**Kick-off: driverless counterbalance stacker with a side-reaching platform**

Our warehouse customers move heavy units between stations that stand beside the aisle. The stations are closed at floor level, so nothing may run under them, and a truck can't turn square in the aisle. We need a driverless counterbalance stacker that drives alongside, lifts, and hands the load over to one side, always the same side.

**Load and duty**
- 1500 kg, on stiff bases up to 650 mm along the truck and 1.1 m across it.
- Load's centre moved at least 600 mm sideways, within 6 s, with the truck standing.
- Platform heights from 250 mm to 1600 mm, covered in 20 s.
- 1.3 m/s empty and 0.9 m/s laden. The last stretch, load first, may creep at 0.25 m/s.
- Six hours between charges on a 48 V system.

**Site**
- Dry and indoors, on sealed concrete with slopes up to 2 %.
- People walk in the same aisles; ISO 3691-4 applies.
- Travelling size: at most 2.35 m long and 1.45 m wide, under 2.5 m doors.
- Unladen mass at most 3500 kg, for the floors.
- The site's docking charger has two contacts, one above the other, 82 mm apart and centred 182 mm above the floor.

**Business**
- 120 trucks a year, at a middle price.
- We are a steel fabricator and truck builder. This volume won't pay for press tools, injection moulds or casting patterns, and fitters build each truck by hand.

The designer's answer:

**What has to balance**

I measure from the load axle. A 650 mm base needs room between the carriage's face and an end guard, so the load's centre lands 525 mm ahead of the axle. The load then tips the truck with 1500 x 0.525 = 787 kg m. Standing at my full reach of 690 mm, it also pulls sideways with 1500 x 9.81 x 0.69 = 10.2 kN m. These two moments size nearly everything.

The counterweight must lie far toward the nose, within 2.35 m of length. Cast iron would need a pattern and take about 8 % more room, so I use flame-cut steel slabs. Two stand across the body, 562 kg each, and fourteen lie in the nose, 545 kg together. They hold 1124 x 0.49 + 545 x 0.79 = 980 kg m, already 1.25 times the load's moment.

I set 2800 kg as the nominal mass, but my tally of the pieces comes to about 3150 kg, centred 407 mm behind the axle. I size the wheels on the heavier figure. It holds 1280 kg m, or 1.63 times the load.

**Three wheels, one of them driven**

Driving both load wheels would put the grip where the laden weight is. But two motors and gearboxes would have to sit between the wheel cheeks, where the mast's foot and lift cylinder stand. I choose one steered drive wheel under the nose, 795 mm behind the load axle, though its weaker braking isn't settled yet.

Unladen, that wheel carries 1280 / 0.795 = 1610 kg; laden it keeps 620 kg. A bought 250 x 100 polyurethane wheel is rated at 2000 kg. The 2.5 kW motor and 28:1 gearbox give 200 N m lasting, or 1600 N at the tread. A 2 % slope takes 912 N of that with 4650 kg in all, which leaves 1.5 % of the weight for rolling resistance. Peak torque would give 5200 N, but at a grip of 0.6 the laden wheel slips at 3650 N.

Steering turns the whole drive unit on a crossed-roller ring. A 35:1 servo gearbox and an 18-tooth pinion on a 108-tooth gear make 210:1. Turning on the spot unladen needs about 0.6 x 15.8 kN x 25 mm = 237 N m. The drive gives 215 lasting and 640 peak, so a 1.5 s quarter turn borrows from the peak.

At full reach the near load wheel is the worst case. The platform adds 74 kg, and the wheels' centres are 410 mm from the middle. The difference between them is 1574 x 0.69 / 0.41 = 2650 kg, so the near one carries 3340 kg and the far one keeps 690 kg. The 230 x 120 treads are rated at 3500 kg standing. That is why the truck reaches out only when it stands.

**Getting the load sideways**

A two-stage telescopic fork would be shorter when drawn in, but adds a second set of guides and their droop. The width limit allows a single stage: an S355 plate 1280 mm long, on two size 45 profile rails of 1300 mm. At full reach the rails are still held by four blocks, 215 mm apart along the stroke. Each outer block carries 15.4 kN x 570 / 215 / 2 = 20 kN, against 77 kN.

The block seats are milled in one set-up after the frame is welded, because weld distortion would set the rails against each other. Plate and rails are dowelled together so that they bend as one.

The servo pushes through a rack with 980 N lasting. Holding 1574 kg on a 2 % slope takes 309 N, and reaching 0.15 m/s in half a second takes 472 N. About 200 N is left for friction.

Two fork arms carry the slide, each flame cut in one piece from 100 mm slab, so no weld crosses the heel. They stand 282 mm from the middle, so the near one takes (690 + 282) / 564 = 1.72 times the load, 26.6 kN. Where the blade leaves the heel's fillet, 76 mm deep, that gives 26.6 kN x 355 mm / 96,300 mm³ = 98 MPa, against a yield of 315 in 100 mm slab.

**Lifting within a fixed mast**

A ram pushing the carriage directly would need at least 1350 mm of stroke and be longer than that when closed. With the platform at 250 mm, it would have to push on a gallows more than a metre above it. Instead, an 800 mm ram raises two chain sheaves, and the carriage travels 1600 mm. The platform covers 220 to 1820 mm, and the mast never grows.

The price is double force: 2 x 1874 kg x 9.81 = 37 kN with carriage and platform. On a 60 mm bore that is 130 bar, from a 160 bar pack. Its 9 L/min moves the ram at 50 mm/s and the carriage at 100.

The side moment goes into the rails through roller pairs 280 mm apart: 10.7 kN m / 0.28 / 2 = 19 kN a roller. They run on screwed 450 HB strips that can be renewed. The rails are S355 mast channel with an 18.5 mm web, tied at foot, middle and top. I estimate up to 290 MPa in them at full reach, against a yield of 345 at this thickness. That is a factor of 1.19, where lifting gear wants about 1.5. The rails need at least 290 x 1.5 / 345 = 1.26 times the section modulus, to be worked out together with their ties, which will cost mass and room beside the carriage. The first mast needs a proof and fatigue test.

**Making 120 a year**

Most frame plates are laser cut, drilled in jigs and welded; the thickest are flame cut. The two nose covers and the lidar housing are vacuum formed from ABS, whose simple tools suit this volume; the walls of the nose cover and the housing have 1° of draft. Motors, gearboxes, hydraulics, guides, sensors and controllers are bought.

**Lines that move**

The cylinder stands still, so its hose never flexes with the lift. One hybrid cable feeds the carriage over a pulley on the rising sheave head, so its length stays right at every height. The drive motor's cables stand in a free bow over the steering axis.

Four safety scanners watch the floor. The safety controller weighs the load by ram pressure and reads the side moment from strain sensors on the arms.

**Building and servicing it**

The welded chassis gets its battery runners and load wheels first. The drive unit is lowered into the nose and bolted on shims, then the big slabs and lower nose slabs go in. Electrics and power pack follow, and the upper slabs close the stack. The mast comes complete with carriage, hangs on two trunnions and is shimmed plumb at its foot. Slide, sensors and covers come last. The battery slides out through a side door onto a trolley.

**Check against the brief**

- Payload 1500 kg: not yet met, as the mast's rails lack strength. Balance and arms carry it on a level floor by the sums above, subject to the mast test. So does the near tyre, with 5 % to spare, but a 2 % cross slope and the stronger rails' weight can use that up, so it needs a higher-rated tread or a shorter reach. Its load must be weighed with those rails fitted, and full reach on that slope tested.
- Load base: met. The platform is 1280 mm long for 1.1 m, and 650 mm fits in the 708 mm between the load sensor and the end guard.
- Reach: met, 690 mm in about 5 s, for 600 mm in 6 s. Only the slide, 52 mm deep, goes out, always to the same side, so nothing runs under the closed stations.
- Heights: met, 220 to 1820 mm for 250 to 1600; 1350 mm of lift takes about 14 s of the 20.
- Speed: met by the drive's ratings, 1.5 m/s empty, to be held to 1.0 laden and 0.3 load first, for 1.3, 0.9 and 0.25.
- Slopes of 2 %: not shown, as the drive needs rolling resistance under 1.5 %; to be tested.
- Size: met. 2.11 m long, 1.30 m wide over the slide rails, 2.25 m high with the lift down, within 2.35, 1.45 and 2.5 m.
- Mass: met, 2800 kg nominal and about 3150 kg by tally, of 3500; even rails twice as heavy add only 106. To be weighed.
- 48 V: met. Six hours: to be tested. The 5.1 kWh battery allows 850 W on average if drained fully; the duty's draw must be worked out.
- Charger: met, with plates centred at 141 and 223 mm.
- ISO 3691-4: to be assessed, with the safety functions' performance levels and the stopping distances.
- Tooling: met, with three forming tools. Price: not costed; parts and fitters' hours must be added up.

The weak spots need settling before release. Only the drive wheel brakes. Load first, I estimate a deceleration of 5.6 % of gravity, which stops the truck from 0.3 m/s in about 80 mm on the level and 130 mm down a 2 % slope. The scanners' fields must cover both, or the load wheels need brakes. The near tyre works at 95 % of its standing rating on a level floor, and a 2 % cross slope with the load raised takes nearly all the rest, so it needs a higher-rated tread or a shorter reach. The mast's welds should last about 100,000 full-reach hand-overs, still to be proved. A crack there could drop the load, so the safety controller must count every load borne out at the side, taken on or handed over, and refuse further loads at a safe share of the life proved by the fatigue test, until the mast is renewed. That count isn't in the model yet. The laden platform's tip may sink nearly 40 mm, and the buyer must be asked whether the stations can allow for that. At its lowest the carriage is 17 mm off the floor, so it must rise a little before driving.

**A mast not yet fit for its load**

The stronger rails aren't in the model that follows, and they hold up its release. So does the fatigue test, as the count of loads borne at the side has no limit without it.

design.py (build123d, millimetres) builds the pieces and their assembly, and ends with product, the parts list, where each made piece names the folder of its shop programs. Its other words: bodies: what moves as one, the first standing still; joins: how the copies of a body hold; joints: a tree, each at 0 in the pose drawn; stops: copies that meet at the end of a range; couples: gears, screws, belts and cables; rolls: how it runs on the floor; cables: drawn only; order: each copy with the way it comes from, and how far; show: about six seconds of the product at work; along: threaded on before the wire is fixed; yearly: how many are made in a year; spec: the ratings, loads, sizes and flows of such a product; drives: what moves each axis; tools: tool points with their payload. Part 1 of 6:

FILE: design.py
"""Driverless 1500 kg counterbalance stacker with a side-reaching platform.

x runs from the nose to the load and is 0 on the load axle, z is 0 on the floor, the door is at -y.
Frame plates and covers are drawn on these datums; pairs, round pieces and bought units on their own.
"""
import functools
import math
from collections import namedtuple

from build123d import *


X, Y, Z = (1, 0, 0), (0, 1, 0), (0, 0, 1)
NX, NY, NZ = (-1, 0, 0), (0, -1, 0), (0, 0, -1)
SIDES = (-1, 1)
HERE = Location()
FLIP = Rot(180, 0, 0)

# ---------------------------------------------------------------- sizes: chassis
HALF, DECK = 420, 1062
FRONT_WALL, BACK_WALL = (-607, -592), (-165, -150)
SEAM = FRONT_WALL[0]
FLOOR = (70, 90)
SILL_T, SILL_TOP, SILL_END = 20, 205, -104
TAB_T, WALL_T, SHEET_T, LID_EDGE, LID_R = 12, 6, 3, 972, 15
AXLE_BEAM = (BACK_WALL[1], -95, FLOOR[0], 200)
CHEEK_Y, CHEEK_T, CHEEK_TOP = 320, 25, 530
NOSE, SKIRT_T, SKIRT_R, SKIRT = -982, 10, 90, (60, 272)
NOTCH_X, NOTCH_TOP = -800, 112
NOSE_FLOOR_T, WELL_Y, SEAT_T = 20, 172, 40
BUMPER_X, BUMPER_END, BUMPER_Y, BUMPER_R, BUMPER_T, EDGE_T = -1093, -635, 490, 110, 20, 15
SCANNER_AT, SCANNER_W, SCANNER_H, SCANNER_BODY = (-1028, 432), 80, 95, 55
CHARGE_Z, CHARGE_PITCH, CHARGE_PLATE, INSULATOR = 182, 82, (188, 42, 8), (250, 172, 30)
INSULATOR_R, INSULATOR_EDGE, INSULATOR_FLOOR, STUD_SLEEVE, CREEP_GROOVE = 20, 4, 20, 12, (10, 6)
SLAB_T, SLAB_TOP, SLAB_Y, SLAB_CROWN, SLAB_EYE_Y = 100, 970, 395, (325, 1050), 200
TIE_RODS = [(-680, 300), (-870, 300)]
POWER_WAY, HARNESS_AT, HARNESS_D = (-50, 110, 508, 632), (360, 995), 40
HOSE_D, HOSE_Y, HOSE_X, HOSE_Z, HOSE_WAY_Z, HOSE_WAY_D = 17, -182, (-575, -185), (445, 600), 480, 125  # it climbs from bulkhead to bulkhead
WINDOW, WINDOW_Y, WINDOW_Z, POWER_WINDOW, CHARGE_WAY_Y = (100, 70, 15), (-100, 270), 667, (22, 575), 135
DOWEL_D, DOWEL_L, DOWEL_TIGHT, DOWEL_FREE = 10, 20, 9.99, 10.02  # reamed for a press and a push fit

# load wheels
WHEEL_R, WHEEL_GAP, HUB_D, CAP_D = 115, 5, 180, 130
WHEEL_W = 120  # 0.7 N/mm2 on diameter x width with the rated load drawn in
Bearing = namedtuple("Bearing", "bore w shoulder")
WHEEL_BEARING, SHEAVE_BEARING = Bearing(50, 20, 62), Bearing(40, 23, 58)  # 6210-2RS and 6308-2RS
BEARING_OD, BEARING_LIP = 90, 80  # of both
BEARING_SEAT = BEARING_OD - 0.03  # N7, since the outer rings turn
PIN_SHANK, PIN_COLLAR, END_WASHER = 45, 54, (59, 8)
AXLE_SHANK, AXLE_COLLAR, WHEEL_COLLAR, BEARING_GAP = 55, 59, 18, 54  # the bearings lie evenly under the tread
AXLE_END = WHEEL_COLLAR + 2 * WHEEL_BEARING.w + BEARING_GAP
GUARD_R, GUARD_T, GUARD_ARC = 125, 4, 90

# drive and steering
STEER_X, DRIVE_R, DRIVE_W = -795, 125, 100
DRIVE_PLATE, RING_RECESS, SEAT_Y, PLATE_DOWEL_X = (378, 403), 2, WELL_Y + SEAT_T / 2, -780
RING_TOP = DRIVE_PLATE[0] + RING_RECESS
SEAT_SHIM, DOWEL_SLOT, DOWEL_SLOT_W = (50, 2), (16, 10), 10.05  # length and thickness; length and depth
SEAT_TOP = DRIVE_PLATE[0] - SEAT_SHIM[1]
RING_ID, RING_OD, RING_H, RING_SPLIT, RING_PCD, RING_HOLES, RING_SINK = 160, 295, 35, 228, (184, 270), 12, 10.8
STEER_MODULE, STEER_TEETH, PINION_TEETH, GEAR_W, GEAR_BOSS, BACKLASH = 3, 108, 18, 25, 3, 0.2
GEAR_Z, GEAR_BOSS_D = RING_TOP - RING_H - GEAR_BOSS - GEAR_W, RING_SPLIT - 16
STEER_CENTRES = STEER_MODULE * (STEER_TEETH + PINION_TEETH) / 2
STEER_SHAFT, STEER_NECK, STEER_FLANGE, STEER_RANGE = 20, 70, 90, 90
MOTOR_D, MOTOR_FOOT, MOTOR_TOP, REGISTER, ENCODER_H, DOG_T, DOG_W = 160, 406, 610, 5, 35, 6, 24
BRAKE_D, BRAKE_H, BRAKE_PCD = 148, 54.9, 132
BRAKE_SHAFT, BRAKE_HUB, BRAKE_HUB_Z, BRAKE_DISC = 20, (40, 28), MOTOR_TOP + 1, (115, 10, 16)
BRAKE_GROOVE_W = 1.3  # DIN 471 for a shaft of 20
LAY_Y, HELICAL_RATIO, BEVEL_RATIO = 80, 4, 7
GEARBOX_FACE, OUTPUT_BOSS_Y, OUTPUT_BOSS_D = DRIVE_W / 2 + 8, 48, 140

# mast and lift
RAIL_X, RAIL_Y, RAIL_Z, RAIL_WALL, RAIL_CAP_T = (-70, 30), (239, 314), (30, 2035), 13.5, 10
RAIL_WEB = 18.5  # bears the side rollers up to the rail's open top
MAST_X = sum(RAIL_X) / 2
STRIP_W, STRIP_T, STRIP_Z, STRIP_HOLES, STRIP_PITCH, STRIP_SINK, STRIP_HOLE_D = 60, 4, (60, 2025), 8, 270, 0.3, 4.8  # the side rollers' tracks
TRUNNION_X, TRUNNION_Z, TRUNNION_D, BLOCK_W, BLOCK_TOP = -33, 569, 40, 100, 607
BEAM_X, BEAM_Z, BEAM_T, GUSSET_TIP = -167, (1928, 2030), 12, 1830
PORTAL_T, PORTAL_FOOT, PORTAL_TOE, PORTAL_KNEE, HAND_HOLE = 20, GUSSET_TIP, 280, (225, 30), (110, 56, 27)
MID_TIE_X, MID_TIE_Y, MID_TIE_Z = (-140, -110), (244, 276), (950, 1050)
MID_TIE_NEAR_Y = (-270, -302)  # the near rail bends most here, so this leg keeps off its flange's tip
FOOT, FOOT_Y, PLUMB_T, ANCHOR_SHELF, CLAMP_X = (30, 55), 207, 5, (705, 765), -32
HORN_Y, HORN_TOP, HORN_R, FOOT_HEEL = (-190, -275), 340, 150, (15, 170)
RELIEF_X, RELIEF_Y, RELIEF_R = RAIL_X[0] - 20, (215, 260), (40, 16)  # in the anchor shelf
ANCHOR_LIFT, ANCHOR_STUD, ANCHOR_HEAD = 35, 135, 36  # the nuts can take up 20 of chain stretch
BARREL_D, BORE_D, ROD_D, BARREL_L, RAM_STROKE = 73, 60, 40, 885, 800
SHEAVE_Z, SHEAVE_Y, SHEAVE_D, TREAD_D, SHEAVE_W, CHAIN_D = 1295, 86, 126, 112, 36, 16
PULLEY_D, PULLEY_Y, PULLEY_TREAD, JOURNAL_D = 150, (112, 142), 126, 46
YOKE_X, YOKE_Y, YOKE_Z, YOKE_TOP_T = 50, (42, 62), (-45, 55), 25
CABLE_D, CABLE_GUIDE_R, CABLE_GUIDE_T = 12, 35, 25  # the carriage's cable
CHAIN_R, CABLE_R, CABLE_Y = (TREAD_D + CHAIN_D) / 2, (PULLEY_TREAD + CABLE_D) / 2, -sum(PULLEY_Y) / 2
MAGNET_Z, SWITCH_EARLY, WIRE_X, WIRE_POST, WIRE_POST_Z = 1030, 20, -5, 50, 1000
SWITCH_Y, SWITCH_Z = RAIL_Y[0] + 11, [MAGNET_Z + s * (RAM_STROKE - SWITCH_EARLY) for s in SIDES]
CLIP_Z, CLIP_Y, CLIP_D, CLIP_R = (1120, 1360, 1600), 290, 14, 9.3
FLANGE_WAY, FLANGE_WAY_D, SHELF_WAY, SHELF_WAY_D = (BEAM_X + 35, -100), 24, (RAIL_X[0] - 42, WINDOW_Y[1] + 18), 25
LOWER_WAY, GLAND_D, GLAND_PITCH = (RAIL_X[0] - PORTAL_T - 22, SHELF_WAY[1] - 6), 20, 1.5

# carriage and platform
SIDE_Y, SIDE_BACK, SIDE_FOOT, BACKREST_X, BACKREST_TOP = (212, 232), -58, 860, 36, 1558  # the sides clear the rails when a side load leans the carriage
FACE_X, FACE_Y, FACE_Z = (155, 170), 360, (832, 1331)
Roller = namedtuple("Roller", "bore d w face race")
MAIN_ROLLER, SIDE_ROLLER = Roller(35, 72, 29, 50, 44), Roller(20, 52, 25, 32, 27)  # NUTR35 and NUTR2052
ROLLER_Z, SIDE_ROLLER_Z, ROLLER_COLLAR, ROLLER_FOOT = (855, 1135), (920, 1200), 44, 17
FORK, FORK_FLOOR, ROLLER_PIN_L, SHIM_T, SIDE_PLAY = (70, 40, 50), 4.5, 70, 2, 0.3
FORK_PIN_Z = RAIL_Y[1] - RAIL_WEB - STRIP_T - SIDE_PLAY - SIDE_ROLLER.d / 2 - SHIM_T - SIDE_Y[1]
GUIDE_Z, GUIDE_D, GUIDE_COLLAR, GUIDE_STUD, GUIDE_GAP = (950, 1288), 47, 24, 40.5, 0.8  # KRE47: its eccentric collar sets the gap
CROSS_X, CROSS_Z, CROSS_T, CROSS_EAR, CHAIN_PIN_Z = 60, (895, 1175), 25, (22, 150), 838
WEB_X, WEB_SNIPE = 85, 15
CARRIAGE_WAY, TRAY_WAYS, TRAY_WAY_D, BOX_NOTCH = (CABLE_Y, 852), [(215, CABLE_Y), (215, 75)], 24, 20
ARM_W, ARM_Z, ARM_END, RIB_T = 100, (858, 898), 898, 20
ARM_Y, RIB_Y = SIDE_Y[1] + ARM_W / 2, SIDE_Y[1] + ARM_W + RIB_T / 2
SHANK_X, SHANK_TOP, HEEL_R = 82, 1060, 15
ARM_ROOT, ARM_LAND, ARM_LAND_W, ARM_TAPER_END = (200, 822), 848, 50, 480  # behind its rib the blade deepens toward the heel
UPRIGHT_Y, UPRIGHT_Z, UPRIGHT_T, SHELF_X, SHELF_TOP = 363, (855, 1336), 6, 700, 1008
END_SCANNER_AT, SCANNER_LEAD_Z = (ARM_END + 58, 0, UPRIGHT_Z[0] + 10), 15
PATH_SENSOR_AT, LOAD_SENSOR_AT, STRAIN_X = (-335, 922), (150, 1080), 325
BOX_X, BOX_TOP, BOX_T, TRAY_T = (173, 353), 993, 2, 5
PLATFORM_X, PLATFORM_W, PLATFORM_L, PLATFORM_T, PLATFORM_TOP, REACH = 525, 340, 1280, 11.5, 1020, 690
UNDERSIDE = PLATFORM_TOP - PLATFORM_T
TRACK, TRACK_W, TRACK_H = 136, 45, 38
TRACK_L = 1300  # the rails run on past the platform's far end, and keep their blocks when the buffer is squeezed
GUIDE_H, RAIL_BLOCK, BLOCK_BODY, BLOCK_HOLES, BLOCK_Y = 70, (86, 139, 60.5), 97, 60, (-335, -120)  # size 45, high block
TRACK_HOLES, TRACK_PITCH, TRACK_DOWEL, TRACK_DOWEL_TIGHT = 12, 105, (12, 28), 11.98
TRACK_DOWELS = [*[k * TRACK_PITCH for k in (-2, 0, 2, 3, 4, 5)], PLATFORM_L / 2 - 25]  # closest where the shear is greatest
PAD_T, PAD_W, PAD_SHOULDER, PAD_NOTCH, PAD_CLAMP_D = 25, BLOCK_Y[1] - BLOCK_Y[0] + 100, 5, (62, 100), 9
ROLLER_PAD_Y, ROLLER_PAD_W, ROLLER_PAD_T = 304, 80, 12
SLIDE_BEAM_X, SLIDE_BEAM_T, SLIDE_BEAM_END, SLIDE_BEAM_TOP = (399, 651), 20, -397, 1004
PAD_L = SLIDE_BEAM_X[1] - SLIDE_BEAM_X[0] - SLIDE_BEAM_T
RACK_MODULE, SLIDE_TEETH, RACK_X, RACK_W, RACK_H, RACK_GAPS, RACK_SPARE = 2, 32, 8, 20, 40, 126, 7
PLATFORM_SKIN, PLATFORM_SEATS = 0.5, [(RACK_X, RACK_W + 2), *[(s * TRACK / 2, TRACK_W + 2) for s in SIDES]]  # ground off under the rack and the rails
SLIDE_Y, SLIDE_MOUNT_X, SLIDE_SHAFT, SLIDE_PILOT, SLIDE_HUB = sum(BLOCK_Y) / 2, (504, 514), 14, 40, (34, 28)
SLIDE_Z = UNDERSIDE - RACK_H + RACK_MODULE - RACK_MODULE * SLIDE_TEETH / 2
STOP_X, STOP_Y, STOP_Z, STOP_H = 681, (-235, -195), 987, 40  # the buffers have room to bulge beside the beam and under the platform
BUFFER_D, BUFFER_H, BUFFER_THREAD, BUFFER_STUD = 32, 40, 8, 18
STRIKER, STRIKER_PITCH, HOME_DROP = (32, 70, 40), 22, 14

# covers
SKIN_T, SKIN_DRAFT, SKIN_Y, SKIN_BOTTOM = 3, 1, 425, 274  # the sides have draft for the forming tool
SKIN_ROWS = [(230, -982, 92), (630, -965, 72), (1080, -912, 48)]  # height, front, corner radius
KNEE, BROW, SHOULDER, SHOULDER_R = (-929, 958), (-876, 1037), 16, 10
PANEL_LOW, PANEL_Y = (207, 807), 291
SIDE_CUT = [(-810, SKIRT[1]), (-759, 916), (-711, 962)]
GROOVE_X, GROOVE_Y, GROOVE_Z = -969, 312, (304, 324)
WELL_X, WELL_AT, WELL_D, WELL_FLOOR, HEAD_SHELF_T = -722, 178, 156, 1018, 5
VENT_AT, VENT_RADII, FAN_AT, FAN_PITCH, BRACKET_T = (-651, 893), (41, 62, 84), (-685, 858), 71.5, 4
DOOR_X, DOOR_Z, HINGE_Z, LATCH_AT, LATCH_T, LATCH_PLAY = (-383, -168), (209, 969), (369, 811), (-196, 595), 2, 0.6
HINGE_X, HINGE_H, HINGE_LEAF, HINGE_T, KNUCKLE_D = DOOR_X[0] - 1.5, 86, 35, 4, 12
CONTROL_PLATE, STOP_BUTTON_AT = (330, 84, 2), (-95, 0)
BUTTONS_AT = [(-35 + 50 * k, v) for v in (17, -19) for k in range(4)]

# display and lidar
POST_D, POST_W, POST_WALL, POST_R, POST_Y, POST_Z = 60, 30, 4, 6, 298, (900, 1550)
MONITOR_Z, MONITOR_GAP, PICTURE, PICTURE_Z = 1135, 1, (572, 340), 1348  # the glass; the lit area behind it is 553 x 311
SOCKET_BAY, SOCKET_Z, POST_WAY_D = (45, 90, 60), 1265, 24  # a bay in each side of the monitor's back takes a plug and two fingers
HEADER_T, HEADER_EAVE, HEADER_RIDGE, HEADER_R = 2, 1592, 1648, 1650
LAMP, LAMP_Z = (56, 105, 24), 1422
LIDAR_X, LIDAR_Z, HOUSING_H, HOUSING_EAVE, HOUSING_Y, HOUSING_T = -236, 2000, 178, 122, 178, 3
HOUSING_X, ROOF_Y, PILLAR_H = (-91, 28, 148), 75, 100  # front, shoulder and back, from the lidar's axis
HOUSING_LEAN = math.tan(math.radians(SKIN_DRAFT))  # the walls' draft
DISC_D, DISC_T, DISC_POST, DISC_POST_D, DISC_PCD, DOME_AT, HEAD_BRACKET_T = 164, 3, 66, 8, 148, (0, 100), 6

# electrics
HEAT_PLATE, HEAT_T = (-80, 292, 625, 960), 8
LOGIC_PLATE, LOGIC_T = (-375, 230, 725, 1000), 8
BOARD, BOARD_R, BOARD_T, BOARD_AT, BOARD_LIFT = (140, 90), 3, 1.6, (110, 795), 10
BATTERY_X, BATTERY, TRAY_TOP, BATTERY_TRAY_T = -272, (190, 660, 290), SILL_TOP, 8
RUNNER_X, RUNNER_W, RUNNER_T = 60, 30, 5
BATTERY_FLANGE, HOOK_PLAY = (14, 5), (3, 2)  # each along y and z
PLUG_AT, PLUG, PLUG_PITCH = (-30, -272), (36, 68, 70), 32
PACK_X, PACK_Y, PACK_Z = -700, -172, (485, 635, 700, 930)  # tank, valve block, motor
VALVE_Z, PACK_PORT = 667, (-135, HOSE_Y - PACK_Y, 600)
SENSOR_D, FINE_PITCH = 14, 1.5
RETURN_Y, RETURN_Z, RETURN_LIFT = -87, (658, 698), 35  # the clips of the battery's return

# ISO metric screws: pitch, clearance hole, cap head, key
METRIC = {3: (0.5, 3.4, 5.5, 2.5), 4: (0.7, 4.5, 7, 3), 5: (0.8, 5.5, 8.5, 4), 6: (1, 6.6, 10, 5), 8: (1.25, 9, 13, 6),
          10: (1.5, 11, 16, 8), 12: (1.75, 13.5, 18, 10), 16: (2, 17.5, 24, 14), 20: (2.5, 22, 30, 17)}
NUTS = {4: (7, 3.2), 5: (8, 4.7), 8: (13, 6.8), 10: (16, 8.4), 16: (24, 14.8), 20: (30, 18)}
CAP, BUTTON, SUNK = "Cap screw", "Button screw", "Countersunk screw"
STANDARDS = {CAP: "ISO4762", BUTTON: "ISO7380", SUNK: "ISO10642"}
LOCKED = [(CAP, 5, 10), (CAP, 6, 16), (CAP, 8, 16), (CAP, 10, 25), (CAP, 12, 25), (SUNK, 4, 12), (SUNK, 8, 25), (SUNK, 12, 30)]  # too short to keep their preload


# ---------------------------------------------------------------- sketches and features
def outline(*corners):
    """A sketch through corners (u, v) or (u, v, radius)."""
    with BuildSketch() as s:
        Polygon(*[c[:2] for c in corners], align=None)
        for c in corners:
            if len(c) > 2 and c[2]:
                fillet(s.vertices().sort_by_distance((c[0], c[1], 0))[0], c[2])
    return s.sketch


def both(*corners):
    """The corners, followed by their mirror images across u = 0."""
    return [*corners, *[(-c[0], *c[1:]) for c in corners[::-1] if c[0]]]


def across(*corners):
    """The corners, followed by their mirror images across v = 0."""
    return [*corners, *[(c[0], -c[1], *c[2:]) for c in corners[::-1] if c[1]]]


def band(t, *corners):
    """The section of a bent strip: the corners are its right face, and it is t thick to the left."""
    at = [Vector(c[0], c[1]) for c in corners]
    runs = [(b - a).normalized() for a, b in zip(at, at[1:])]
    left = []
    for c, p, a, b in zip(corners, at, runs[:1] + runs, runs + runs[-1:]):
        q = p + Vector(-a.Y - b.Y, a.X + b.X) * (t / (1 + a.dot(b)))
        left.append((q.X, q.Y, c[2] - math.copysign(t, a.cross(b).Z) if len(c) > 2 else 0))
    return outline(*corners, *left[::-1])


def rect(u0, u1, v0, v1, r=0):
    return outline((u0, v0, r), (u1, v0, r), (u1, v1, r), (u0, v1, r))


def centred(w, h, r=0, at=(0, 0)):
    return rect(at[0] - w / 2, at[0] + w / 2, at[1] - h / 2, at[1] + h / 2, r)


def discs(d, *places):
    with BuildSketch() as s:
        with Locations(*(places or [(0, 0)])):
            Circle(d / 2)
    return s.sketch


def hexagon(flats):
    with BuildSketch() as s:
        RegularPolygon(flats / 2, 6, major_radius=False)
    return s.sketch


def polar(r, angle):
    return r * math.cos(math.radians(angle)), r * math.sin(math.radians(angle))


def circle_of(pcd, count, first=0):
    return [polar(pcd / 2, first + 360 * k / count) for k in range(count)]


def corners_of(w, h, at=(0, 0)):
    return [(at[0] + u * w / 2, at[1] + v * h / 2) for u in SIDES for v in SIDES]


def spur(module, teeth):
    """Involute teeth of 20 degrees, one of them on +u."""
    pitch, pressure = module * teeth / 2, math.radians(20)
    base, root, tip = pitch * math.cos(pressure), pitch - 1.25 * module, pitch + module
    involute = lambda a: math.tan(a) - a
    half = lambda r: math.degrees((math.pi * module - 2 * BACKLASH) / (4 * pitch) + involute(pressure) - involute(math.acos(min(base / r, 1))))
    low = max(base, root)
    radii = [low + (tip - low) * f for f in (0, 0.15, 0.4, 0.7, 1)]
    edges = []
    for k in range(teeth):
        mid, following = 360 * k / teeth, 360 * (k + 1) / teeth
        up, down = [polar(r, mid - half(r)) for r in radii], [polar(r, mid + half(r)) for r in radii[::-1]]
        gap = [down[-1], *([polar(root, mid + half(low)), polar(root, following - half(low))] if root < low else []), polar(low, following - half(low))]
        edges += [Edge.make_spline(up), Edge.make_line(up[-1], down[0]), Edge.make_spline(down), *map(Edge.make_line, gap, gap[1:])]
    return Face(Wire(edges))


def pad(axis, sketch, start, end, mode=Mode.ADD):
    """Extrudes along X, Y or Z; the sketch's u and v are (y, z), (x, z) or (x, y)."""
    start, end = sorted((start, end))
    plane = {X: Plane.YZ.offset(start), Y: Plane.XZ.offset(-start), Z: Plane.XY.offset(start)}[axis]
    extrude(plane * sketch, end - start, dir=axis, mode=mode)


def cut(axis, sketch, start, end):
    pad(axis, sketch, start, end, Mode.SUBTRACT)


def turn(*corners, mode=Mode.ADD):
    """Revolves a section (radius, z) about z."""
    revolve(Plane.XZ * outline(*corners), Axis.Z, mode=mode)


def facing(way, at, x_dir=None):
    """A place whose z points along way."""
    return Plane(at, x_dir or (NY if way[0] else X), way).location


def point(place, *at):
    return tuple((place * Pos(*at)).position)


# ---------------------------------------------------------------- screws
Screws = namedtuple("Screws", "kind d length way seats places first")
FASTENINGS = []


def screw_name(s):
    return f"{s.kind} M{s.d}x{s.length}" + " with thread lock" * (s[:3] in LOCKED)


def screws(kind, d, length, way, level, pattern, places=(HERE,)):
    """A set of screws that point along way, with their heads seated at level; it repeats at each of the places."""
    seats = [(level, u, v) if way[0] else (u, level, v) if way[1] else (u, v, level) for u, v in pattern]
    before = sum(len(s.seats) * len(s.places) for s in FASTENINGS if s[:3] == (kind, d, length))
    FASTENINGS.append(Screws(kind, d, length, way, seats, places, before + 1))
    return FASTENINGS[-1]


def spots(s, place=HERE):
    return [place * facing(tuple(-v for v in s.way), seat) for seat in s.seats]


def drill(s, section, places):
    with BuildPart() as tool:
        turn(*section)
    add([spot * tool.part for place in places for spot in spots(s, place)], mode=Mode.SUBTRACT)


def clearance(s, places=(HERE,), counterbore=0):
    r, head = METRIC[s.d][1] / 2, METRIC[s.d][2] / 2 + 1
    mouth = [(1.12 * s.d + counterbore, counterbore), (r, r - 1.12 * s.d)] if s.kind == SUNK else [(head, counterbore), (head, 0), (r, 0)] if counterbore else [(r, 0)]
    drill(s, [(0, counterbore), *mouth, (r, -s.length), (0, -s.length)], places)


def tapped(s, places=(HERE,), past=15):
    drill(s, [(0, 0), (s.d / 2, 0), (s.d / 2, -s.length - past), (0, -s.length - past)], places)


def blind(s, places=(HERE,)):
    """Tapped two pitches past the screw's tip, and drilled two more."""
    pitch = METRIC[s.d][0]
    core, thread = (s.d - pitch) / 2, -s.length - 2 * pitch
    drill(s, [(0, 0), (s.d / 2, 0), (s.d / 2, thread), (core, thread), (core, thread - 2 * pitch), (0, thread - 2 * pitch - 0.6 * core)], places)


def dowel_hole(d, way, at, depth=DOWEL_L / 2 + 2):
    """Reamed from a face, with room under the dowel's end."""
    with BuildPart() as tool:
        turn((0, 0), (d / 2, 0), (d / 2, depth), (0, depth + 0.3 * d))
    add(facing(way, at) * tool.part, mode=Mode.SUBTRACT)


# ---------------------------------------------------------------- places
WHEELS = [facing((0, s, 0), (0, s * (CHEEK_Y + CHEEK_T), WHEEL_R), (-s, 0, 0)) for s in SIDES]
CHEEKS = [Pos(0, s * (CHEEK_Y + CHEEK_T / 2), 0) for s in SIDES]
BLOCKS = [cheek * Pos(TRUNNION_X, 0, CHEEK_TOP) for cheek in CHEEKS]
RAILS = [Pos(MAST_X, s * RAIL_Y[1], 0) * Rot(0, 0, 90 * (1 + s)) for s in SIDES]
STEER = Pos(STEER_X, 0, 0)
HUB = STEER * facing(NY, (0, 0, DRIVE_R))
STEER_MOTOR, STEER_ENCODER = [Pos(*point(STEER, *polar(STEER_CENTRES, a), DRIVE_PLATE[1])) for a in (45, -45)]
PINIONS = [unit * Pos(0, 0, GEAR_Z - DRIVE_PLATE[1]) * Rot(0, 0, a) for unit, a in ((STEER_MOTOR, 225), (STEER_ENCODER, 135))]
HEAD = Pos(MAST_X, 0, SHEAVE_Z)
PINS = [HEAD * facing((0, s, 0), (0, s * YOKE_Y[1], 0)) for s in SIDES]
SHEAVES = [pin * Pos(0, 0, SHEAVE_Y - YOKE_Y[1]) for pin in PINS]
ROLLERS = [facing((0, s, 0), (MAST_X, s * SIDE_Y[1], z)) for s in SIDES for z in ROLLER_Z]
SIDE_FORKS = [facing((0, s, 0), (MAST_X, s * (SIDE_Y[1] + SHIM_T), z)) for s in SIDES for z in SIDE_ROLLER_Z]
GUIDE_X = RAIL_X[1] + GUIDE_D / 2 + GUIDE_GAP
GUIDES = [facing((0, s, 0), (GUIDE_X, s * SIDE_Y[1], z)) for s in SIDES for z in GUIDE_Z]
CHAIN_ENDS = [facing((0, s, 0), (MAST_X + CHAIN_R, s * SHEAVE_Y, CHAIN_PIN_Z), (s, 0, 0)) for s in SIDES]
ANCHORS = [Pos(MAST_X - CHAIN_R, s * SHEAVE_Y, ANCHOR_SHELF[1] + ANCHOR_LIFT) for s in SIDES]
CLIPS = [*[facing(NX, (RAIL_X[0], CLIP_Y, z), Y) for z in CLIP_Z], *[facing(NX, (SEAM - HEAT_T - RETURN_LIFT, RETURN_Y, z), Y) for z in RETURN_Z]]
ARMS = [Pos(0, s * ARM_Y, 0) for s in SIDES]
SLIDE_BEAMS = [Pos(x, 0, 0) for x in SLIDE_BEAM_X]
PAD = Pos(PLATFORM_X, SLIDE_Y, UNDERSIDE - GUIDE_H)
ROLLER_PAD = Pos(PLATFORM_X, ROLLER_PAD_Y, UNDERSIDE - TRACK_H - SIDE_PLAY - SIDE_ROLLER.d / 2 - FORK_PIN_Z - SHIM_T)
PLATFORM = Pos(PLATFORM_X, -REACH, UNDERSIDE)
TRACKS = [Pos(s * TRACK / 2, 0, 0) for s in SIDES]
RAIL_BLOCKS = [Pos(0, y - SLIDE_Y, 0) * track for y in BLOCK_Y for track in TRACKS]
FORKS = SIDE_FORKS + [ROLLER_PAD * track * Pos(0, 0, SHIM_T) for track in TRACKS]
STRIKERS = [Pos(STOP_X, y, UNDERSIDE - PLATFORM_SKIN) for y in (STOP_Y[0] - BUFFER_H - STRIKER[1] / 2 - REACH, STOP_Y[1] + BUFFER_H + STRIKER[1] / 2)]
SLIDE_MOTOR = facing(NX, (SLIDE_MOUNT_X[0], SLIDE_Y, SLIDE_Z))
SLIDE_PINION = facing(NX, (PLATFORM_X + RACK_X + RACK_W / 2, SLIDE_Y, SLIDE_Z), Z)
RACK_PITCH = math.pi * RACK_MODULE
RACK_L = round(RACK_GAPS * RACK_PITCH) + 8
RACK = Pos(RACK_X, REACH + SLIDE_Y - (RACK_GAPS / 2 - RACK_SPARE - 0.5) * RACK_PITCH, 0)
POSTS = [Pos(SEAM - POST_D / 2, s * (POST_Y + POST_W / 2), 0) * Rot(0, 0, 90 * (1 - s)) for s in SIDES]
LAMPS = [post * facing(Y, (0, POST_W / 2, LAMP_Z)) for post in POSTS]
LIDAR = Pos(LIDAR_X, 0, LIDAR_Z)
CHARGER = facing(NX, (NOSE, 0, CHARGE_Z))
CHARGE_PLATES = [Pos(0, s * CHARGE_PITCH / 2, INSULATOR[2]) for s in SIDES]
SCANNERS = [*[Pos(SCANNER_AT[0], s * SCANNER_AT[1], SKIRT[0]) * Rot(0, 0, 180 - 45 * s) for s in SIDES],
            Pos(MAST_X + 10, 150, FOOT[1]), Pos(END_SCANNER_AT)]  # in the mast's foot and beyond the upright plate
VENTS = [Pos(FAN_AT[0], s * (HALF - 15), FAN_AT[1]) * Rot(90 * (1 - s), 0, 0) for s in SIDES]
HINGES = [Pos(HINGE_X, -HALF - KNUCKLE_D / 2, z) for z in HINGE_Z]
LATCH = facing(NY, (LATCH_AT[0], -HALF, LATCH_AT[1]))
CONTROLS = facing((KNEE[1] - BROW[1], 0, BROW[0] - KNEE[0]), ((KNEE[0] + BROW[0]) / 2, 0, (KNEE[1] + BROW[1]) / 2))
COVER_BLOCKS = [Pos(SEAM, s * (HALF - 22), 1018) * Rot(90 * (1 - s), 0, 0) for s in SIDES]
SWITCHES = [*[facing(NX, (RAIL_X[0], SWITCH_Y, z)) for z in SWITCH_Z],
            facing(X, (SLIDE_BEAM_X[1] + SLIDE_BEAM_T / 2, *point(STRIKERS[0], 0, REACH, -STRIKER[2] - HOME_DROP)[1:]), Z)]
PATH_SENSORS = [facing((s, 0, 0), (x + s * SLIDE_BEAM_T / 2, *PATH_SENSOR_AT), (0, 0, -s)) for s, x in zip(SIDES, SLIDE_BEAM_X)]
LOAD_SENSOR = facing(X, (FACE_X[1], *LOAD_SENSOR_AT))
ARM_SLOPE = (ARM_LAND - ARM_ROOT[1]) / (SLIDE_BEAM_X[0] - ARM_LAND_W / 2 - ARM_ROOT[0])
STRAIN_SENSOR = facing((ARM_SLOPE, 0, -1), (STRAIN_X, 0, ARM_ROOT[1] + ARM_SLOPE * (STRAIN_X - ARM_ROOT[0])))
DOCK_SWITCH = CHARGER * FLIP * Rot(0, 0, 90)
BOARD_PLACE = facing(NX, (BACK_WALL[0] - LOGIC_T - BOARD_LIFT, *BOARD_AT))
BATTERY_PLACE = Pos(BATTERY_X, -30, TRAY_TOP + RUNNER_T)
RUNNERS = [Pos(s * RUNNER_X, 0, 0) for s in SIDES]
PACK = Pos(PACK_X, PACK_Y, 0)
WIRE_HOOK = facing(Y, (WIRE_X, -SIDE_Y[0], WIRE_POST_Z))

# Cased electrical units: width, height, depth, terminals' diameter, their rows, and places. Each has a 4 mm base with M5 holes 7 from its ends.
on_heat_plate = lambda y, z: facing(NX, (SEAM - HEAT_T, y, z))
on_logic_plate = lambda y, z: facing(NX, (BACK_WALL[0] - LOGIC_T, y, z))
Unit = namedtuple("Unit", "w h depth d rows places")
TRACTION = Unit(140, 180, 72, 22, ("key CAN STO brake encoder", "B+ U V W B-"), [on_heat_plate(20, 865)])
PUMP_DRIVE = Unit(110, 150, 60, 18, ("CAN STO valves", "B+ M B-"), [on_heat_plate(153, 880)])
SERVO_DRIVE = Unit(70, 140, 30, 14, ("CAN STO sensor", "B+ motor B- link"), [on_heat_plate(250, 860), Pos(sum(BOX_X) / 2, -20, ARM_Z[1] + TRAY_T)])
FUSE = Unit(40, 100, 35, 16, ("in out",), [on_heat_plate(-45, 710), on_heat_plate(145, 700), on_logic_plate(-200, 780)])
CONTACTOR = Unit(60, 90, 65, 16, ("in coil out",), [on_heat_plate(y, 700) for y in (15, 85, 205)])
COMPUTER = Unit(200, 150, 60, 16, ("supply board safety buttons drives monitor battery mast",), [on_logic_plate(-245, 915)])
SAFETY = Unit(100, 120, 80, 10, ("stop edge far near STO plates", "supply main1 main2 charge computer", "speed angle carriage dock brake", "rear pressure height low high"),
              [on_logic_plate(-60, 930)])
SENSE_FUSE = Unit(44, 50, 25, 10, ("in out",), [on_heat_plate(186, 778)])
VOLTAGE_RELAY = Unit(60, 50, 55, 10, ("plus contact minus",), [on_heat_plate(128, 778)])
BRAKE_RELAY = Unit(60, 80, 55, 10, ("coil in out",), [on_logic_plate(-130, 785)])
CARRIAGE_MODULE = Unit(70, 100, 30, 10, ("load path1 path2 scanner", "arm1 arm2 CAN"), [Pos(sum(BOX_X) / 2, LOAD_SENSOR_AT[0], ARM_Z[1] + TRAY_T)])
CONVERTER = Unit(130, 100, 40, 16, ("out B+ B-",), [on_logic_plate(110, 940)])
ISOLATOR = Unit(70, 90, 60, 18, ("out in",), [on_logic_plate(-300, 778)])
RADIO = Unit(44, 76, 25, 8, ("dome camera lidar computer",), [LIDAR * Pos(33, -114, 0)])
WIRE_ENCODER = Unit(60, 90, 55, 10, ("CAN wire",), [Pos(WIRE_X - 15, WIRE_POST + 0.5 - SIDE_Y[0], FOOT[1])])
BUTTON_MODULE = Unit(140, 60, 25, 8, ("CAN", "1 2 3 4 5 6 7 8"), [facing(NZ, (WELL_X - 33, 0, WELL_FLOOR - SKIN_T - HEAD_SHELF_T), NY)])


def unit_screws(unit, places=None):
    pattern = corners_of(unit.w - 14, unit.h - 14) if unit.w >= 100 else [(0, s * (unit.h / 2 - 7)) for s in SIDES]
    return screws(CAP, 5, 10, NZ, 4, pattern, places or unit.places)


# ---------------------------------------------------------------- fastenings
POWER_UNIT_SCREWS = [unit_screws(u, u.places[:count])
                     for u, count in ((TRACTION, 1), (PUMP_DRIVE, 1), (SERVO_DRIVE, 1), (FUSE, 2), (CONTACTOR, 3), (SENSE_FUSE, 1), (VOLTAGE_RELAY, 1))]
LOGIC_UNIT_SCREWS = [unit_screws(u, u.places[-1:]) for u in (COMPUTER, SAFETY, CONVERTER, ISOLATOR, FUSE, BRAKE_RELAY)]
SLIDE_DRIVE_SCREWS, RADIO_SCREWS, WIRE_SCREWS = unit_screws(SERVO_DRIVE, SERVO_DRIVE.places[1:]), unit_screws(RADIO), unit_screws(WIRE_ENCODER)
MODULE_SCREWS, CARRIAGE_MODULE_SCREWS = unit_screws(BUTTON_MODULE), unit_screws(CARRIAGE_MODULE)
inset = lambda r, by: [(u, v) for u in (r[0] + by, r[1] - by) for v in (r[2] + by, r[3] - by)]
HEAT_PLATE_SCREWS = screws(CAP, 8, 20, X, SEAM - HEAT_T, inset(HEAT_PLATE, 14))
LOGIC_PLATE_SCREWS = screws(CAP, 8, 20, X, BACK_WALL[0] - LOGIC_T, inset(LOGIC_PLATE, 14))
BOARD_SCREWS = screws(CAP, 3, 6, NZ, BOARD_T, corners_of(BOARD[0] - 12, BOARD[1] - 12), [BOARD_PLACE])
SLAB_BOLTS = screws(CAP, 20, 150, X, SEAM, corners_of(690, 320, (0, 610)))
BUMPER_SCREWS = screws(SUNK, 10, 35, Z, SKIRT[0] - BUMPER_T, [(x, s * y) for s in SIDES for x, y in ((-930, 235), (-670, 235), (-670, 370))])
AXLE_SCREWS = screws(SUNK, 12, 30, NZ, AXLE_END + END_WASHER[1], [(0, 0)], WHEELS)
CAP_SCREWS = screws(SUNK, 5, 16, NZ, WHEEL_GAP + WHEEL_W, circle_of(112, 4, 45), WHEELS)
PLATE_BOLTS = screws(CAP, 16, 50, NZ, DRIVE_PLATE[1], [(x, s * SEAT_Y) for s in SIDES for x in (-925, -830, -735)])
RING_SCREWS = screws(CAP, 10, 40, Z, RING_TOP - RING_H + RING_SINK, circle_of(RING_PCD[1], RING_HOLES), [STEER])
INNER_HOLES = circle_of(RING_PCD[0], RING_HOLES, 195)  # the first and the last lie under the terminal box, and stay empty
MOTOR_SCREWS = screws(CAP, 10, 110, NZ, MOTOR_FOOT + DOG_T, INNER_HOLES[1:-1], [STEER])
BRAKE_SCREWS = screws(CAP, 6, 65, NZ, MOTOR_TOP + BRAKE_H, circle_of(BRAKE_PCD, 3), [STEER])
ENCODER_SCREWS = screws(CAP, 5, 10, NZ, MOTOR_TOP + BRAKE_H + 3, circle_of(76, 2, 90), [STEER])
WHEEL_BOLTS = screws(CAP, 12, 25, NZ, -2, circle_of(80, 5), [HUB])
STEER_SCREWS = screws(CAP, 6, 25, NZ, 10, corners_of(STEER_FLANGE - 16, STEER_FLANGE - 16), [STEER_MOTOR, STEER_ENCODER])
PINION_SCREWS = screws(CAP, 6, 16, Z, -1.5, [(0, 0)], PINIONS)
PACK_SCREWS = screws(CAP, 8, 25, X, SEAM - 12, corners_of(150, 40, (PACK_Y, VALVE_Z)))
FOOT_BOLTS = screws(CAP, 16, 50, NX, RAIL_X[0], corners_of(320, 60, (0, 135)))
BLOCK_BOLTS = screws(CAP, 12, 100, NZ, BLOCK_TOP - CHEEK_TOP, [(s * 35, 0) for s in SIDES], BLOCKS)
RAIL_CAP_SCREWS = screws(SUNK, 6, 20, NZ, RAIL_Z[1] + RAIL_CAP_T, [(s * 25, RAIL_WEB / 2) for s in SIDES], RAILS)
STRIP_SCREWS = screws(SUNK, 4, 12, NY, RAIL_WEB + STRIP_T - STRIP_SINK, [(0, STRIP_Z[0] + 20 + k * STRIP_PITCH) for k in range(STRIP_HOLES)], RAILS)
BARREL_SCREW = screws(SUNK, 12, 35, Z, FOOT[0], [(MAST_X, 0)])
CLAMP_SCREWS = screws(CAP, 8, 20, NX, CLAMP_X + SHEET_T, [(s * 58, sum(ANCHOR_SHELF) / 2) for s in SIDES])
ROD_SCREW = screws(SUNK, 12, 50, NZ, YOKE_Z[1] + YOKE_TOP_T, [(0, 0)], [HEAD])
HOOK_SCREW = screws(BUTTON, 6, 12, NZ, WIRE_POST + 1.6, [(0, 0)], [WIRE_HOOK])
PIN_ENDS = (PULLEY_Y[1] - YOKE_Y[1], SHEAVE_Y - YOKE_Y[1] + SHEAVE_BEARING.w / 2)
PIN_SCREWS = [screws(SUNK, 12, 30, NZ, end + END_WASHER[1], [(0, 0)], [pin]) for pin, end in zip(PINS, PIN_ENDS)]
ROLLER_SCREWS = screws(SUNK, 12, 30, NZ, ROLLER_FOOT + MAIN_ROLLER.w + END_WASHER[1], [(0, 0)], ROLLERS)
FORK_HOLES = corners_of(FORK[0] / 2 + SIDE_ROLLER.w, 26)
FORK_SCREWS = screws(CAP, 5, 30, Z, SIDE_Y[0] - SIDE_Y[1] - SHIM_T, FORK_HOLES, SIDE_FORKS)
SUPPORT_SCREWS = screws(SUNK, 5, 20, Z, -ROLLER_PAD_T - SHIM_T, FORK_HOLES, FORKS[4:])
CLIP_SCREWS = screws(CAP, 5, 10, NZ, 1.6, [(14, 0)], CLIPS)
CHAIN_PINS = screws(CAP, 10, 40, NZ, 12, [(0, 0)], CHAIN_ENDS)
SWITCH_SCREWS, PATH_SCREWS, LOAD_SCREWS, STRAIN_SCREWS, DOCK_SCREWS = [
    screws(CAP, 4, 20, NZ, 12, [(0, s * 25) for s in SIDES], places) for places in (SWITCHES, PATH_SENSORS, [LOAD_SENSOR], [arm * STRAIN_SENSOR for arm in ARMS], [DOCK_SWITCH])]
MAGNET_SCREWS = screws(SUNK, 4, 20, X, SIDE_BACK - 10, [(sum(SIDE_Y) / 2, MAGNET_Z + s * 12) for s in SIDES])
UPRIGHT_SCREWS = screws(CAP, 10, 25, NX, ARM_END + UPRIGHT_T, [(s * 25, sum(ARM_Z) / 2) for s in SIDES], ARMS)
BASE_BOLTS = [screws(CAP, 12, 70, Z, z, [(x, 0)], ARMS) for x, z in zip(SLIDE_BEAM_X, (ARM_LAND, ARM_Z[0]))]
BOX_SCREWS = screws(BUTTON, 6, 12, NZ, BOX_TOP, [(x, 0) for x in (BOX_X[0] + 30, BOX_X[1] - 30)], ARMS)
STRIKER_SCREWS = screws(SUNK, 8, 25, NZ, PLATFORM_SKIN + PLATFORM_T, [(0, k * STRIKER_PITCH) for k in (-1, 0, 1)], STRIKERS)
SLIDE_MOTOR_SCREWS = screws(CAP, 5, 20, Z, SLIDE_MOUNT_X[0] - SLIDE_MOUNT_X[1], circle_of(52, 4, 45), [SLIDE_MOTOR])
GUARD_SCREWS = screws(BUTTON, 5, 8, Z, ARM_Z[1] - BOX_T, [(0, s * 150) for s in SIDES], SLIDE_BEAMS)
SLIDE_PINION_SCREW = screws(CAP, 6, 16, Z, -1.5, [(0, 0)], [SLIDE_PINION])
BLOCK_SCREWS = screws(CAP, 10, 40, Z, -PAD_T, corners_of(BLOCK_HOLES, BLOCK_HOLES), [PAD * at for at in RAIL_BLOCKS])
TRACK_SCREWS = screws(SUNK, 12, 30, NZ, PLATFORM_T, [(0, TRACK_PITCH * (k - (TRACK_HOLES - 1) / 2)) for k in range(TRACK_HOLES)], [PLATFORM * t for t in TRACKS])
RACK_SCREWS = screws(SUNK, 5, 20, NZ, PLATFORM_T, [(0, 180 * k) for k in range(-2, 3)], [PLATFORM * RACK])

LIDAR_BRACKET_SCREWS = screws(CAP, 8, 16, X, BEAM_X - LIDAR_X - HEAD_BRACKET_T, [(y, -45) for y in (-40, 40)], [LIDAR])
LIDAR_SCREWS = screws(CAP, 5, 10, NZ, PILLAR_H + 4, corners_of(70, 110), [LIDAR])
CAMERA_SCREWS = screws(CAP, 5, 10, NZ, 4, [(HOUSING_X[0] + 46, s * 14) for s in SIDES], [LIDAR])
DOME_SCREWS = screws(BUTTON, 5, 12, NZ, 0, [(DOME_AT[0], DOME_AT[1] + s * 22) for s in SIDES], [LIDAR])
HOUSING_SCREWS = [screws(BUTTON, 5, 10, (0, -s, 0), s * (HOUSING_Y - 21 * HOUSING_LEAN), [(HOUSING_X[1] + 18, 26)], [LIDAR]) for s in SIDES]
DISC_POSTS = circle_of(DISC_PCD, 3)
POST_FOOT_SCREWS = screws(BUTTON, 4, 10, Z, HOUSING_H - HOUSING_T, DISC_POSTS, [LIDAR])
DISC_SCREWS = screws(BUTTON, 4, 10, NZ, HOUSING_H + DISC_POST + DISC_T, DISC_POSTS, [LIDAR])
POST_BOLTS = screws(CAP, 8, 16, X, SEAM - POST_WALL, [(s * (POST_Y + POST_W / 2), z) for s in SIDES for z in (POST_Z[0] + 25, DECK - 40)])
MONITOR_SCREWS = screws(BUTTON, 5, 12, NY, POST_WALL - POST_W / 2, [(0, MONITOR_Z + 50), (0, POST_Z[1] - 40)], POSTS)
POST_TIE_SCREWS = screws(BUTTON, 5, 8, X, SEAM - POST_D, both((POST_Y + POST_W / 2, DECK + 18)))  # these two sets anchor the cable ties in the posts and the top beam
BEAM_TIE_SCREWS = screws(CAP, 8, 30, X, BEAM_X, both((240, BEAM_Z[1] - 35)))
LAMP_SCREWS = screws(BUTTON, 4, 10, NZ, 6, [(0, s * (LAMP[1] / 2 - 10)) for s in SIDES], LAMPS)
INSULATOR_SCREWS = screws(CAP, 6, 30, NZ, INSULATOR_FLOOR + 1.6, corners_of(INSULATOR[0] - 36, INSULATOR[1] - 40), [CHARGER])
CHARGE_SCREWS = screws(SUNK, 8, 60, NZ, CHARGE_PLATE[2], [(s * 55, 0) for s in SIDES], [CHARGER * p for p in CHARGE_PLATES])
SCANNER_SCREWS = screws(CAP, 5, 10, NZ, 4, [(0, s * (SCANNER_W / 2 + 6)) for s in SIDES], SCANNERS)
VENT_SCREWS = screws(CAP, 5, 10, X, SEAM - FAN_AT[0] - BRACKET_T, [(-25, s * 25) for s in SIDES], VENTS)
FAN_FACE = -BRACKET_T - 25
FAN_SCREWS = screws(CAP, 4, 30, Y, FAN_FACE, corners_of(FAN_PITCH, FAN_PITCH), VENTS)
SHELF_SCREWS = screws(CAP, 6, 16, X, SEAM - HEAD_SHELF_T, [(y, WELL_FLOOR - 38) for y in (-230, 0, 230)])
WELL_SCREWS = screws(BUTTON, 5, 8, NZ, WELL_FLOOR, [(WELL_X + u * 45, s * WELL_AT) for s in SIDES for u in SIDES])
EAR_SCREWS, CONTROL_SCREWS = [screws(BUTTON, 4, 10, NZ, CONTROL_PLATE[2], both((CONTROL_PLATE[0] / 2 - 10, v * (CONTROL_PLATE[1] / 2 - 10))), [CONTROLS]) for v in SIDES]
TAB_REACH = 23
PANEL_HOLES = [(-770, SKIRT[1] + TAB_REACH), (SEAM - TAB_REACH, 520), (SEAM - TAB_REACH, 938)]
PANEL_SCREWS = [screws(BUTTON, 5, 12, (0, -s, 0), s * HALF, PANEL_HOLES) for s in SIDES]
GROOVE_SCREWS = screws(BUTTON, 5, 12, X, GROOVE_X, [(s * 250, sum(GROOVE_Z) / 2) for s in SIDES])
COVER_SCREWS = screws(CAP, 6, 25, NX, FRONT_WALL[1] - SEAM, [(0, 0)], COVER_BLOCKS)
LID_SCREWS = screws(BUTTON, 5, 12, NZ, DECK, [(sum(w) / 2, s * 250) for w in (FRONT_WALL, BACK_WALL) for s in SIDES])
HINGE_SCREWS = [screws(BUTTON, 5, length, Y, KNUCKLE_D / 2 - HINGE_T, [(s * 22, v * 27) for v in SIDES], HINGES) for s, length in zip(SIDES, (10, 16))]
LATCH_SCREWS = screws(BUTTON, 4, 10, NZ, LATCH_T, [(0, s * 20) for s in SIDES], [LATCH])
BATTERY_SCREWS = screws(CAP, 8, 20, NZ, 5, [(s * RUNNER_X, -BATTERY[1] / 2 - 15) for s in SIDES], [BATTERY_PLACE])
RUNNER_SCREWS = screws(SUNK, 4, 12, NZ, 0, [(0, y) for y in (-290, 0, 290)], [BATTERY_PLACE * at for at in RUNNERS])
STRAP_SCREW = screws(CAP, 6, 16, Z, FLOOR[0] - 3, [(-400, 0)])


# ---------------------------------------------------------------- chassis
def bulkhead(*foot):
    """The section of the body, stepped in for the deck lid."""
    inner = HALF - SHEET_T
    return outline(*both(*foot, (HALF, LID_EDGE - 1), (inner, LID_EDGE - 1), (inner, DECK - SHEET_T, LID_R)))


def make_front_bulkhead():
    with BuildPart() as p:
        pad(X, bulkhead((HALF, SKIRT[0])), *FRONT_WALL)
        cut(X, discs(HARNESS_D, *both(HARNESS_AT), (HOSE_Y, HOSE_Z[0])), *FRONT_WALL)
        cut(X, centred(*WINDOW, POWER_WINDOW), *FRONT_WALL)
        clearance(SLAB_BOLTS)
        clearance(COVER_SCREWS, COVER_BLOCKS)
        for s in (HEAT_PLATE_SCREWS, PACK_SCREWS, POST_BOLTS, SHELF_SCREWS, VENT_SCREWS):
            tapped(s, s.places)
        blind(LID_SCREWS)
    return p.part


def make_back_bulkhead():
    with BuildPart() as p:
        pad(X, bulkhead((HALF - SILL_T, FLOOR[0]), (HALF - SILL_T, SILL_TOP), (HALF, SILL_TOP)), *BACK_WALL)
        for y in WINDOW_Y:
            cut(X, centred(*WINDOW, (y, WINDOW_Z)), *BACK_WALL)
        cut(X, discs(HARNESS_D, (HOSE_Y, HOSE_Z[1])), *BACK_WALL)
        tapped(LOGIC_PLATE_SCREWS)
        blind(LID_SCREWS)
    return p.part


def grommet(grown, t, wall):
    """Lines an opening in a plate t thick; grown gives the opening's sketch, larger by so much."""
    pad(Z, grown(0), 0, t)
    pad(Z, grown(1.5), -3, 0)
    pad(Z, grown(5), t, t + 3)
    cut(Z, grown(-wall), -3, t + 3)


def make_grommet():
    with BuildPart() as p:
        grommet(lambda by: centred(WINDOW[0] + 2 * by, WINDOW[1] + 2 * by, WINDOW[2] + by), BACK_WALL[1] - BACK_WALL[0], 4)
    return p.part


def make_round_grommet(d, t):
    with BuildPart() as p:
        grommet(lambda by: discs(d + 2 * by), t, 2)
    return p.part


def make_cable_gland():
    with BuildPart() as p:
        pad(Z, discs(GLAND_D), -8, 0)
        pad(Z, hexagon(25), 0, 6.5)
        pad(Z, discs(21), 6.5, 10)
        pad(Z, hexagon(25), 10, 20)
        turn((0, 20), (12, 20), (12, 27, 5), (0, 27))
        cut(Z, discs(CABLE_D + 0.4), -8, 27)
    return p.part


def make_cable_clip():
    with BuildPart() as p:
        pad(Y, discs(2 * CLIP_R, (0, CLIP_R)), -7.2, 7.2)
        pad(Y, rect(0, 20, 0, 1.6), -6, 6)
        cut(Y, discs(CLIP_D, (0, CLIP_R)), -7.2, 7.2)
        cut(Z, discs(5.3, CLIP_SCREWS.seats[0][:2]), 0, 1.6)
    return p.part


def make_floor():  # welded to the front bulkhead from below, so that the counterweights stand in a clean corner
    with BuildPart() as p:
        pad(Z, rect(FRONT_WALL[1], BACK_WALL[0], SILL_T - HALF, HALF - SILL_T), *FLOOR)
        tapped(STRAP_SCREW)
    return p.part


def make_sill():
    with BuildPart() as p:
        pad(Y, rect(FRONT_WALL[1], SILL_END, FLOOR[0], SILL_TOP), -SILL_T / 2, SILL_T / 2)
        cut(Y, discs(2 * GUARD_R, (0, WHEEL_R)), -SILL_T, SILL_T)
    return p.part


def make_door_wall():
    with BuildPart() as p:
        pad(Y, rect(FRONT_WALL[1], DOOR_X[0] - 3, SILL_TOP, LID_EDGE - 1), -HALF, WALL_T - HALF)
        tapped(HINGE_SCREWS[0], HINGES)
    return p.part


def make_side_wall():
    with BuildPart() as p:
        pad(Y, rect(FRONT_WALL[1], BACK_WALL[0], SILL_TOP, LID_EDGE - 1), HALF - WALL_T, HALF)
    return p.part


def make_axle_beam():
    with BuildPart() as p:
        pad(Y, rect(*AXLE_BEAM), -CHEEK_Y, CHEEK_Y)
        blind(FOOT_BOLTS)
    return p.part


def make_cheek():
    back, front = TRUNNION_X - BLOCK_W / 2, TRUNNION_X + BLOCK_W / 2
    with BuildPart() as p:
        pad(Y, outline((BACK_WALL[1], FLOOR[0]), (-60, FLOOR[0]), (-40, 55), (55, 55, 40), (55, 200), (front, CHEEK_TOP), (back, CHEEK_TOP),
                       (back, SILL_TOP + 20, 20), (BACK_WALL[1], SILL_TOP)), -CHEEK_T / 2, CHEEK_T / 2)
        cut(Y, discs(AXLE_SHANK + 0.4, (0, WHEEL_R)), -CHEEK_T, CHEEK_T)
        blind(BLOCK_BOLTS, [Pos(TRUNNION_X, 0, CHEEK_TOP)])
        dowel_hole(DOWEL_TIGHT, NZ, (TRUNNION_X, 0, CHEEK_TOP))
    return p.part


def make_mudguard():
    outer = GUARD_R + GUARD_T
    with BuildPart() as p:
        turn((GUARD_R, 0), (outer, 0), (outer, WHEEL_GAP + WHEEL_W), (GUARD_R, WHEEL_GAP + WHEEL_W))
        pad(Z, outline((0, 0), *[polar(2 * outer, 90 + s * GUARD_ARC / 2) for s in SIDES]), 0, 2 * WHEEL_W, Mode.INTERSECT)
    return p.part


def make_skirt():
    with BuildPart() as p:
        pad(Z, band(SKIRT_T, *across((SEAM, HALF), (NOSE, HALF, SKIRT_R))), *SKIRT)
        cut(Y, Pos(NOTCH_X, 0) * outline(*both((85, SKIRT[0]), (58, NOTCH_TOP, 10))), -HALF, HALF)
        cut(X, centred(160, CHARGE_PITCH + 46, 20, (0, CHARGE_Z)), NOSE, NOSE + SKIRT_T)
        tapped(INSULATOR_SCREWS, [CHARGER])
    return p.part


def make_nose_floor():
    front, side, t = NOSE + SKIRT_T, HALF - SKIRT_T, NOSE_FLOOR_T / 2
    with BuildPart() as p:
        pad(Z, outline((front, WELL_Y), (SEAM, WELL_Y), (SEAM, side), (front, side, SKIRT_R - SKIRT_T)), -t, t)
        cut(Z, centred(120, 160, 20, (NOTCH_X, side)), -t, t)
        cut(Z, discs(20, *TIE_RODS), -t, t)
        cut(Z, discs(BUMPER_SCREWS.d, *[s[:2] for s in BUMPER_SCREWS.seats if s[1] > 0]), -t, t)
    return p.part


def make_cover_tab():
    back, face = NOSE + SKIRT_T, GROOVE_X + SKIN_T
    with BuildPart() as p:
        pad(Y, outline((back, SKIRT[1] - 40), (back + 20, SKIRT[1] - 40), (back + 20, GROOVE_Z[1]), (face, GROOVE_Z[1]), (face, SKIRT[1]), (back, SKIRT[1])), -TAB_T / 2, TAB_T / 2)
        cut(X, discs(GROOVE_SCREWS.d, (0, sum(GROOVE_Z) / 2)), face, face + 20)
    return p.part


def make_panel_tab():
    with BuildPart() as p:
        pad(Y, rect(-15, TAB_REACH, -18, 18), -WALL_T / 2, WALL_T / 2)
        cut(Y, discs(PANEL_SCREWS[0].d), -WALL_T, WALL_T)
    return p.part


def make_latch_keeper():
    with BuildPart() as p:
        pad(Y, rect(BACK_WALL[0] - 16, BACK_WALL[0], LATCH_AT[1] - 30, LATCH_AT[1] + 30), SHEET_T - HALF, SHEET_T + TAB_T - HALF)
    return p.part
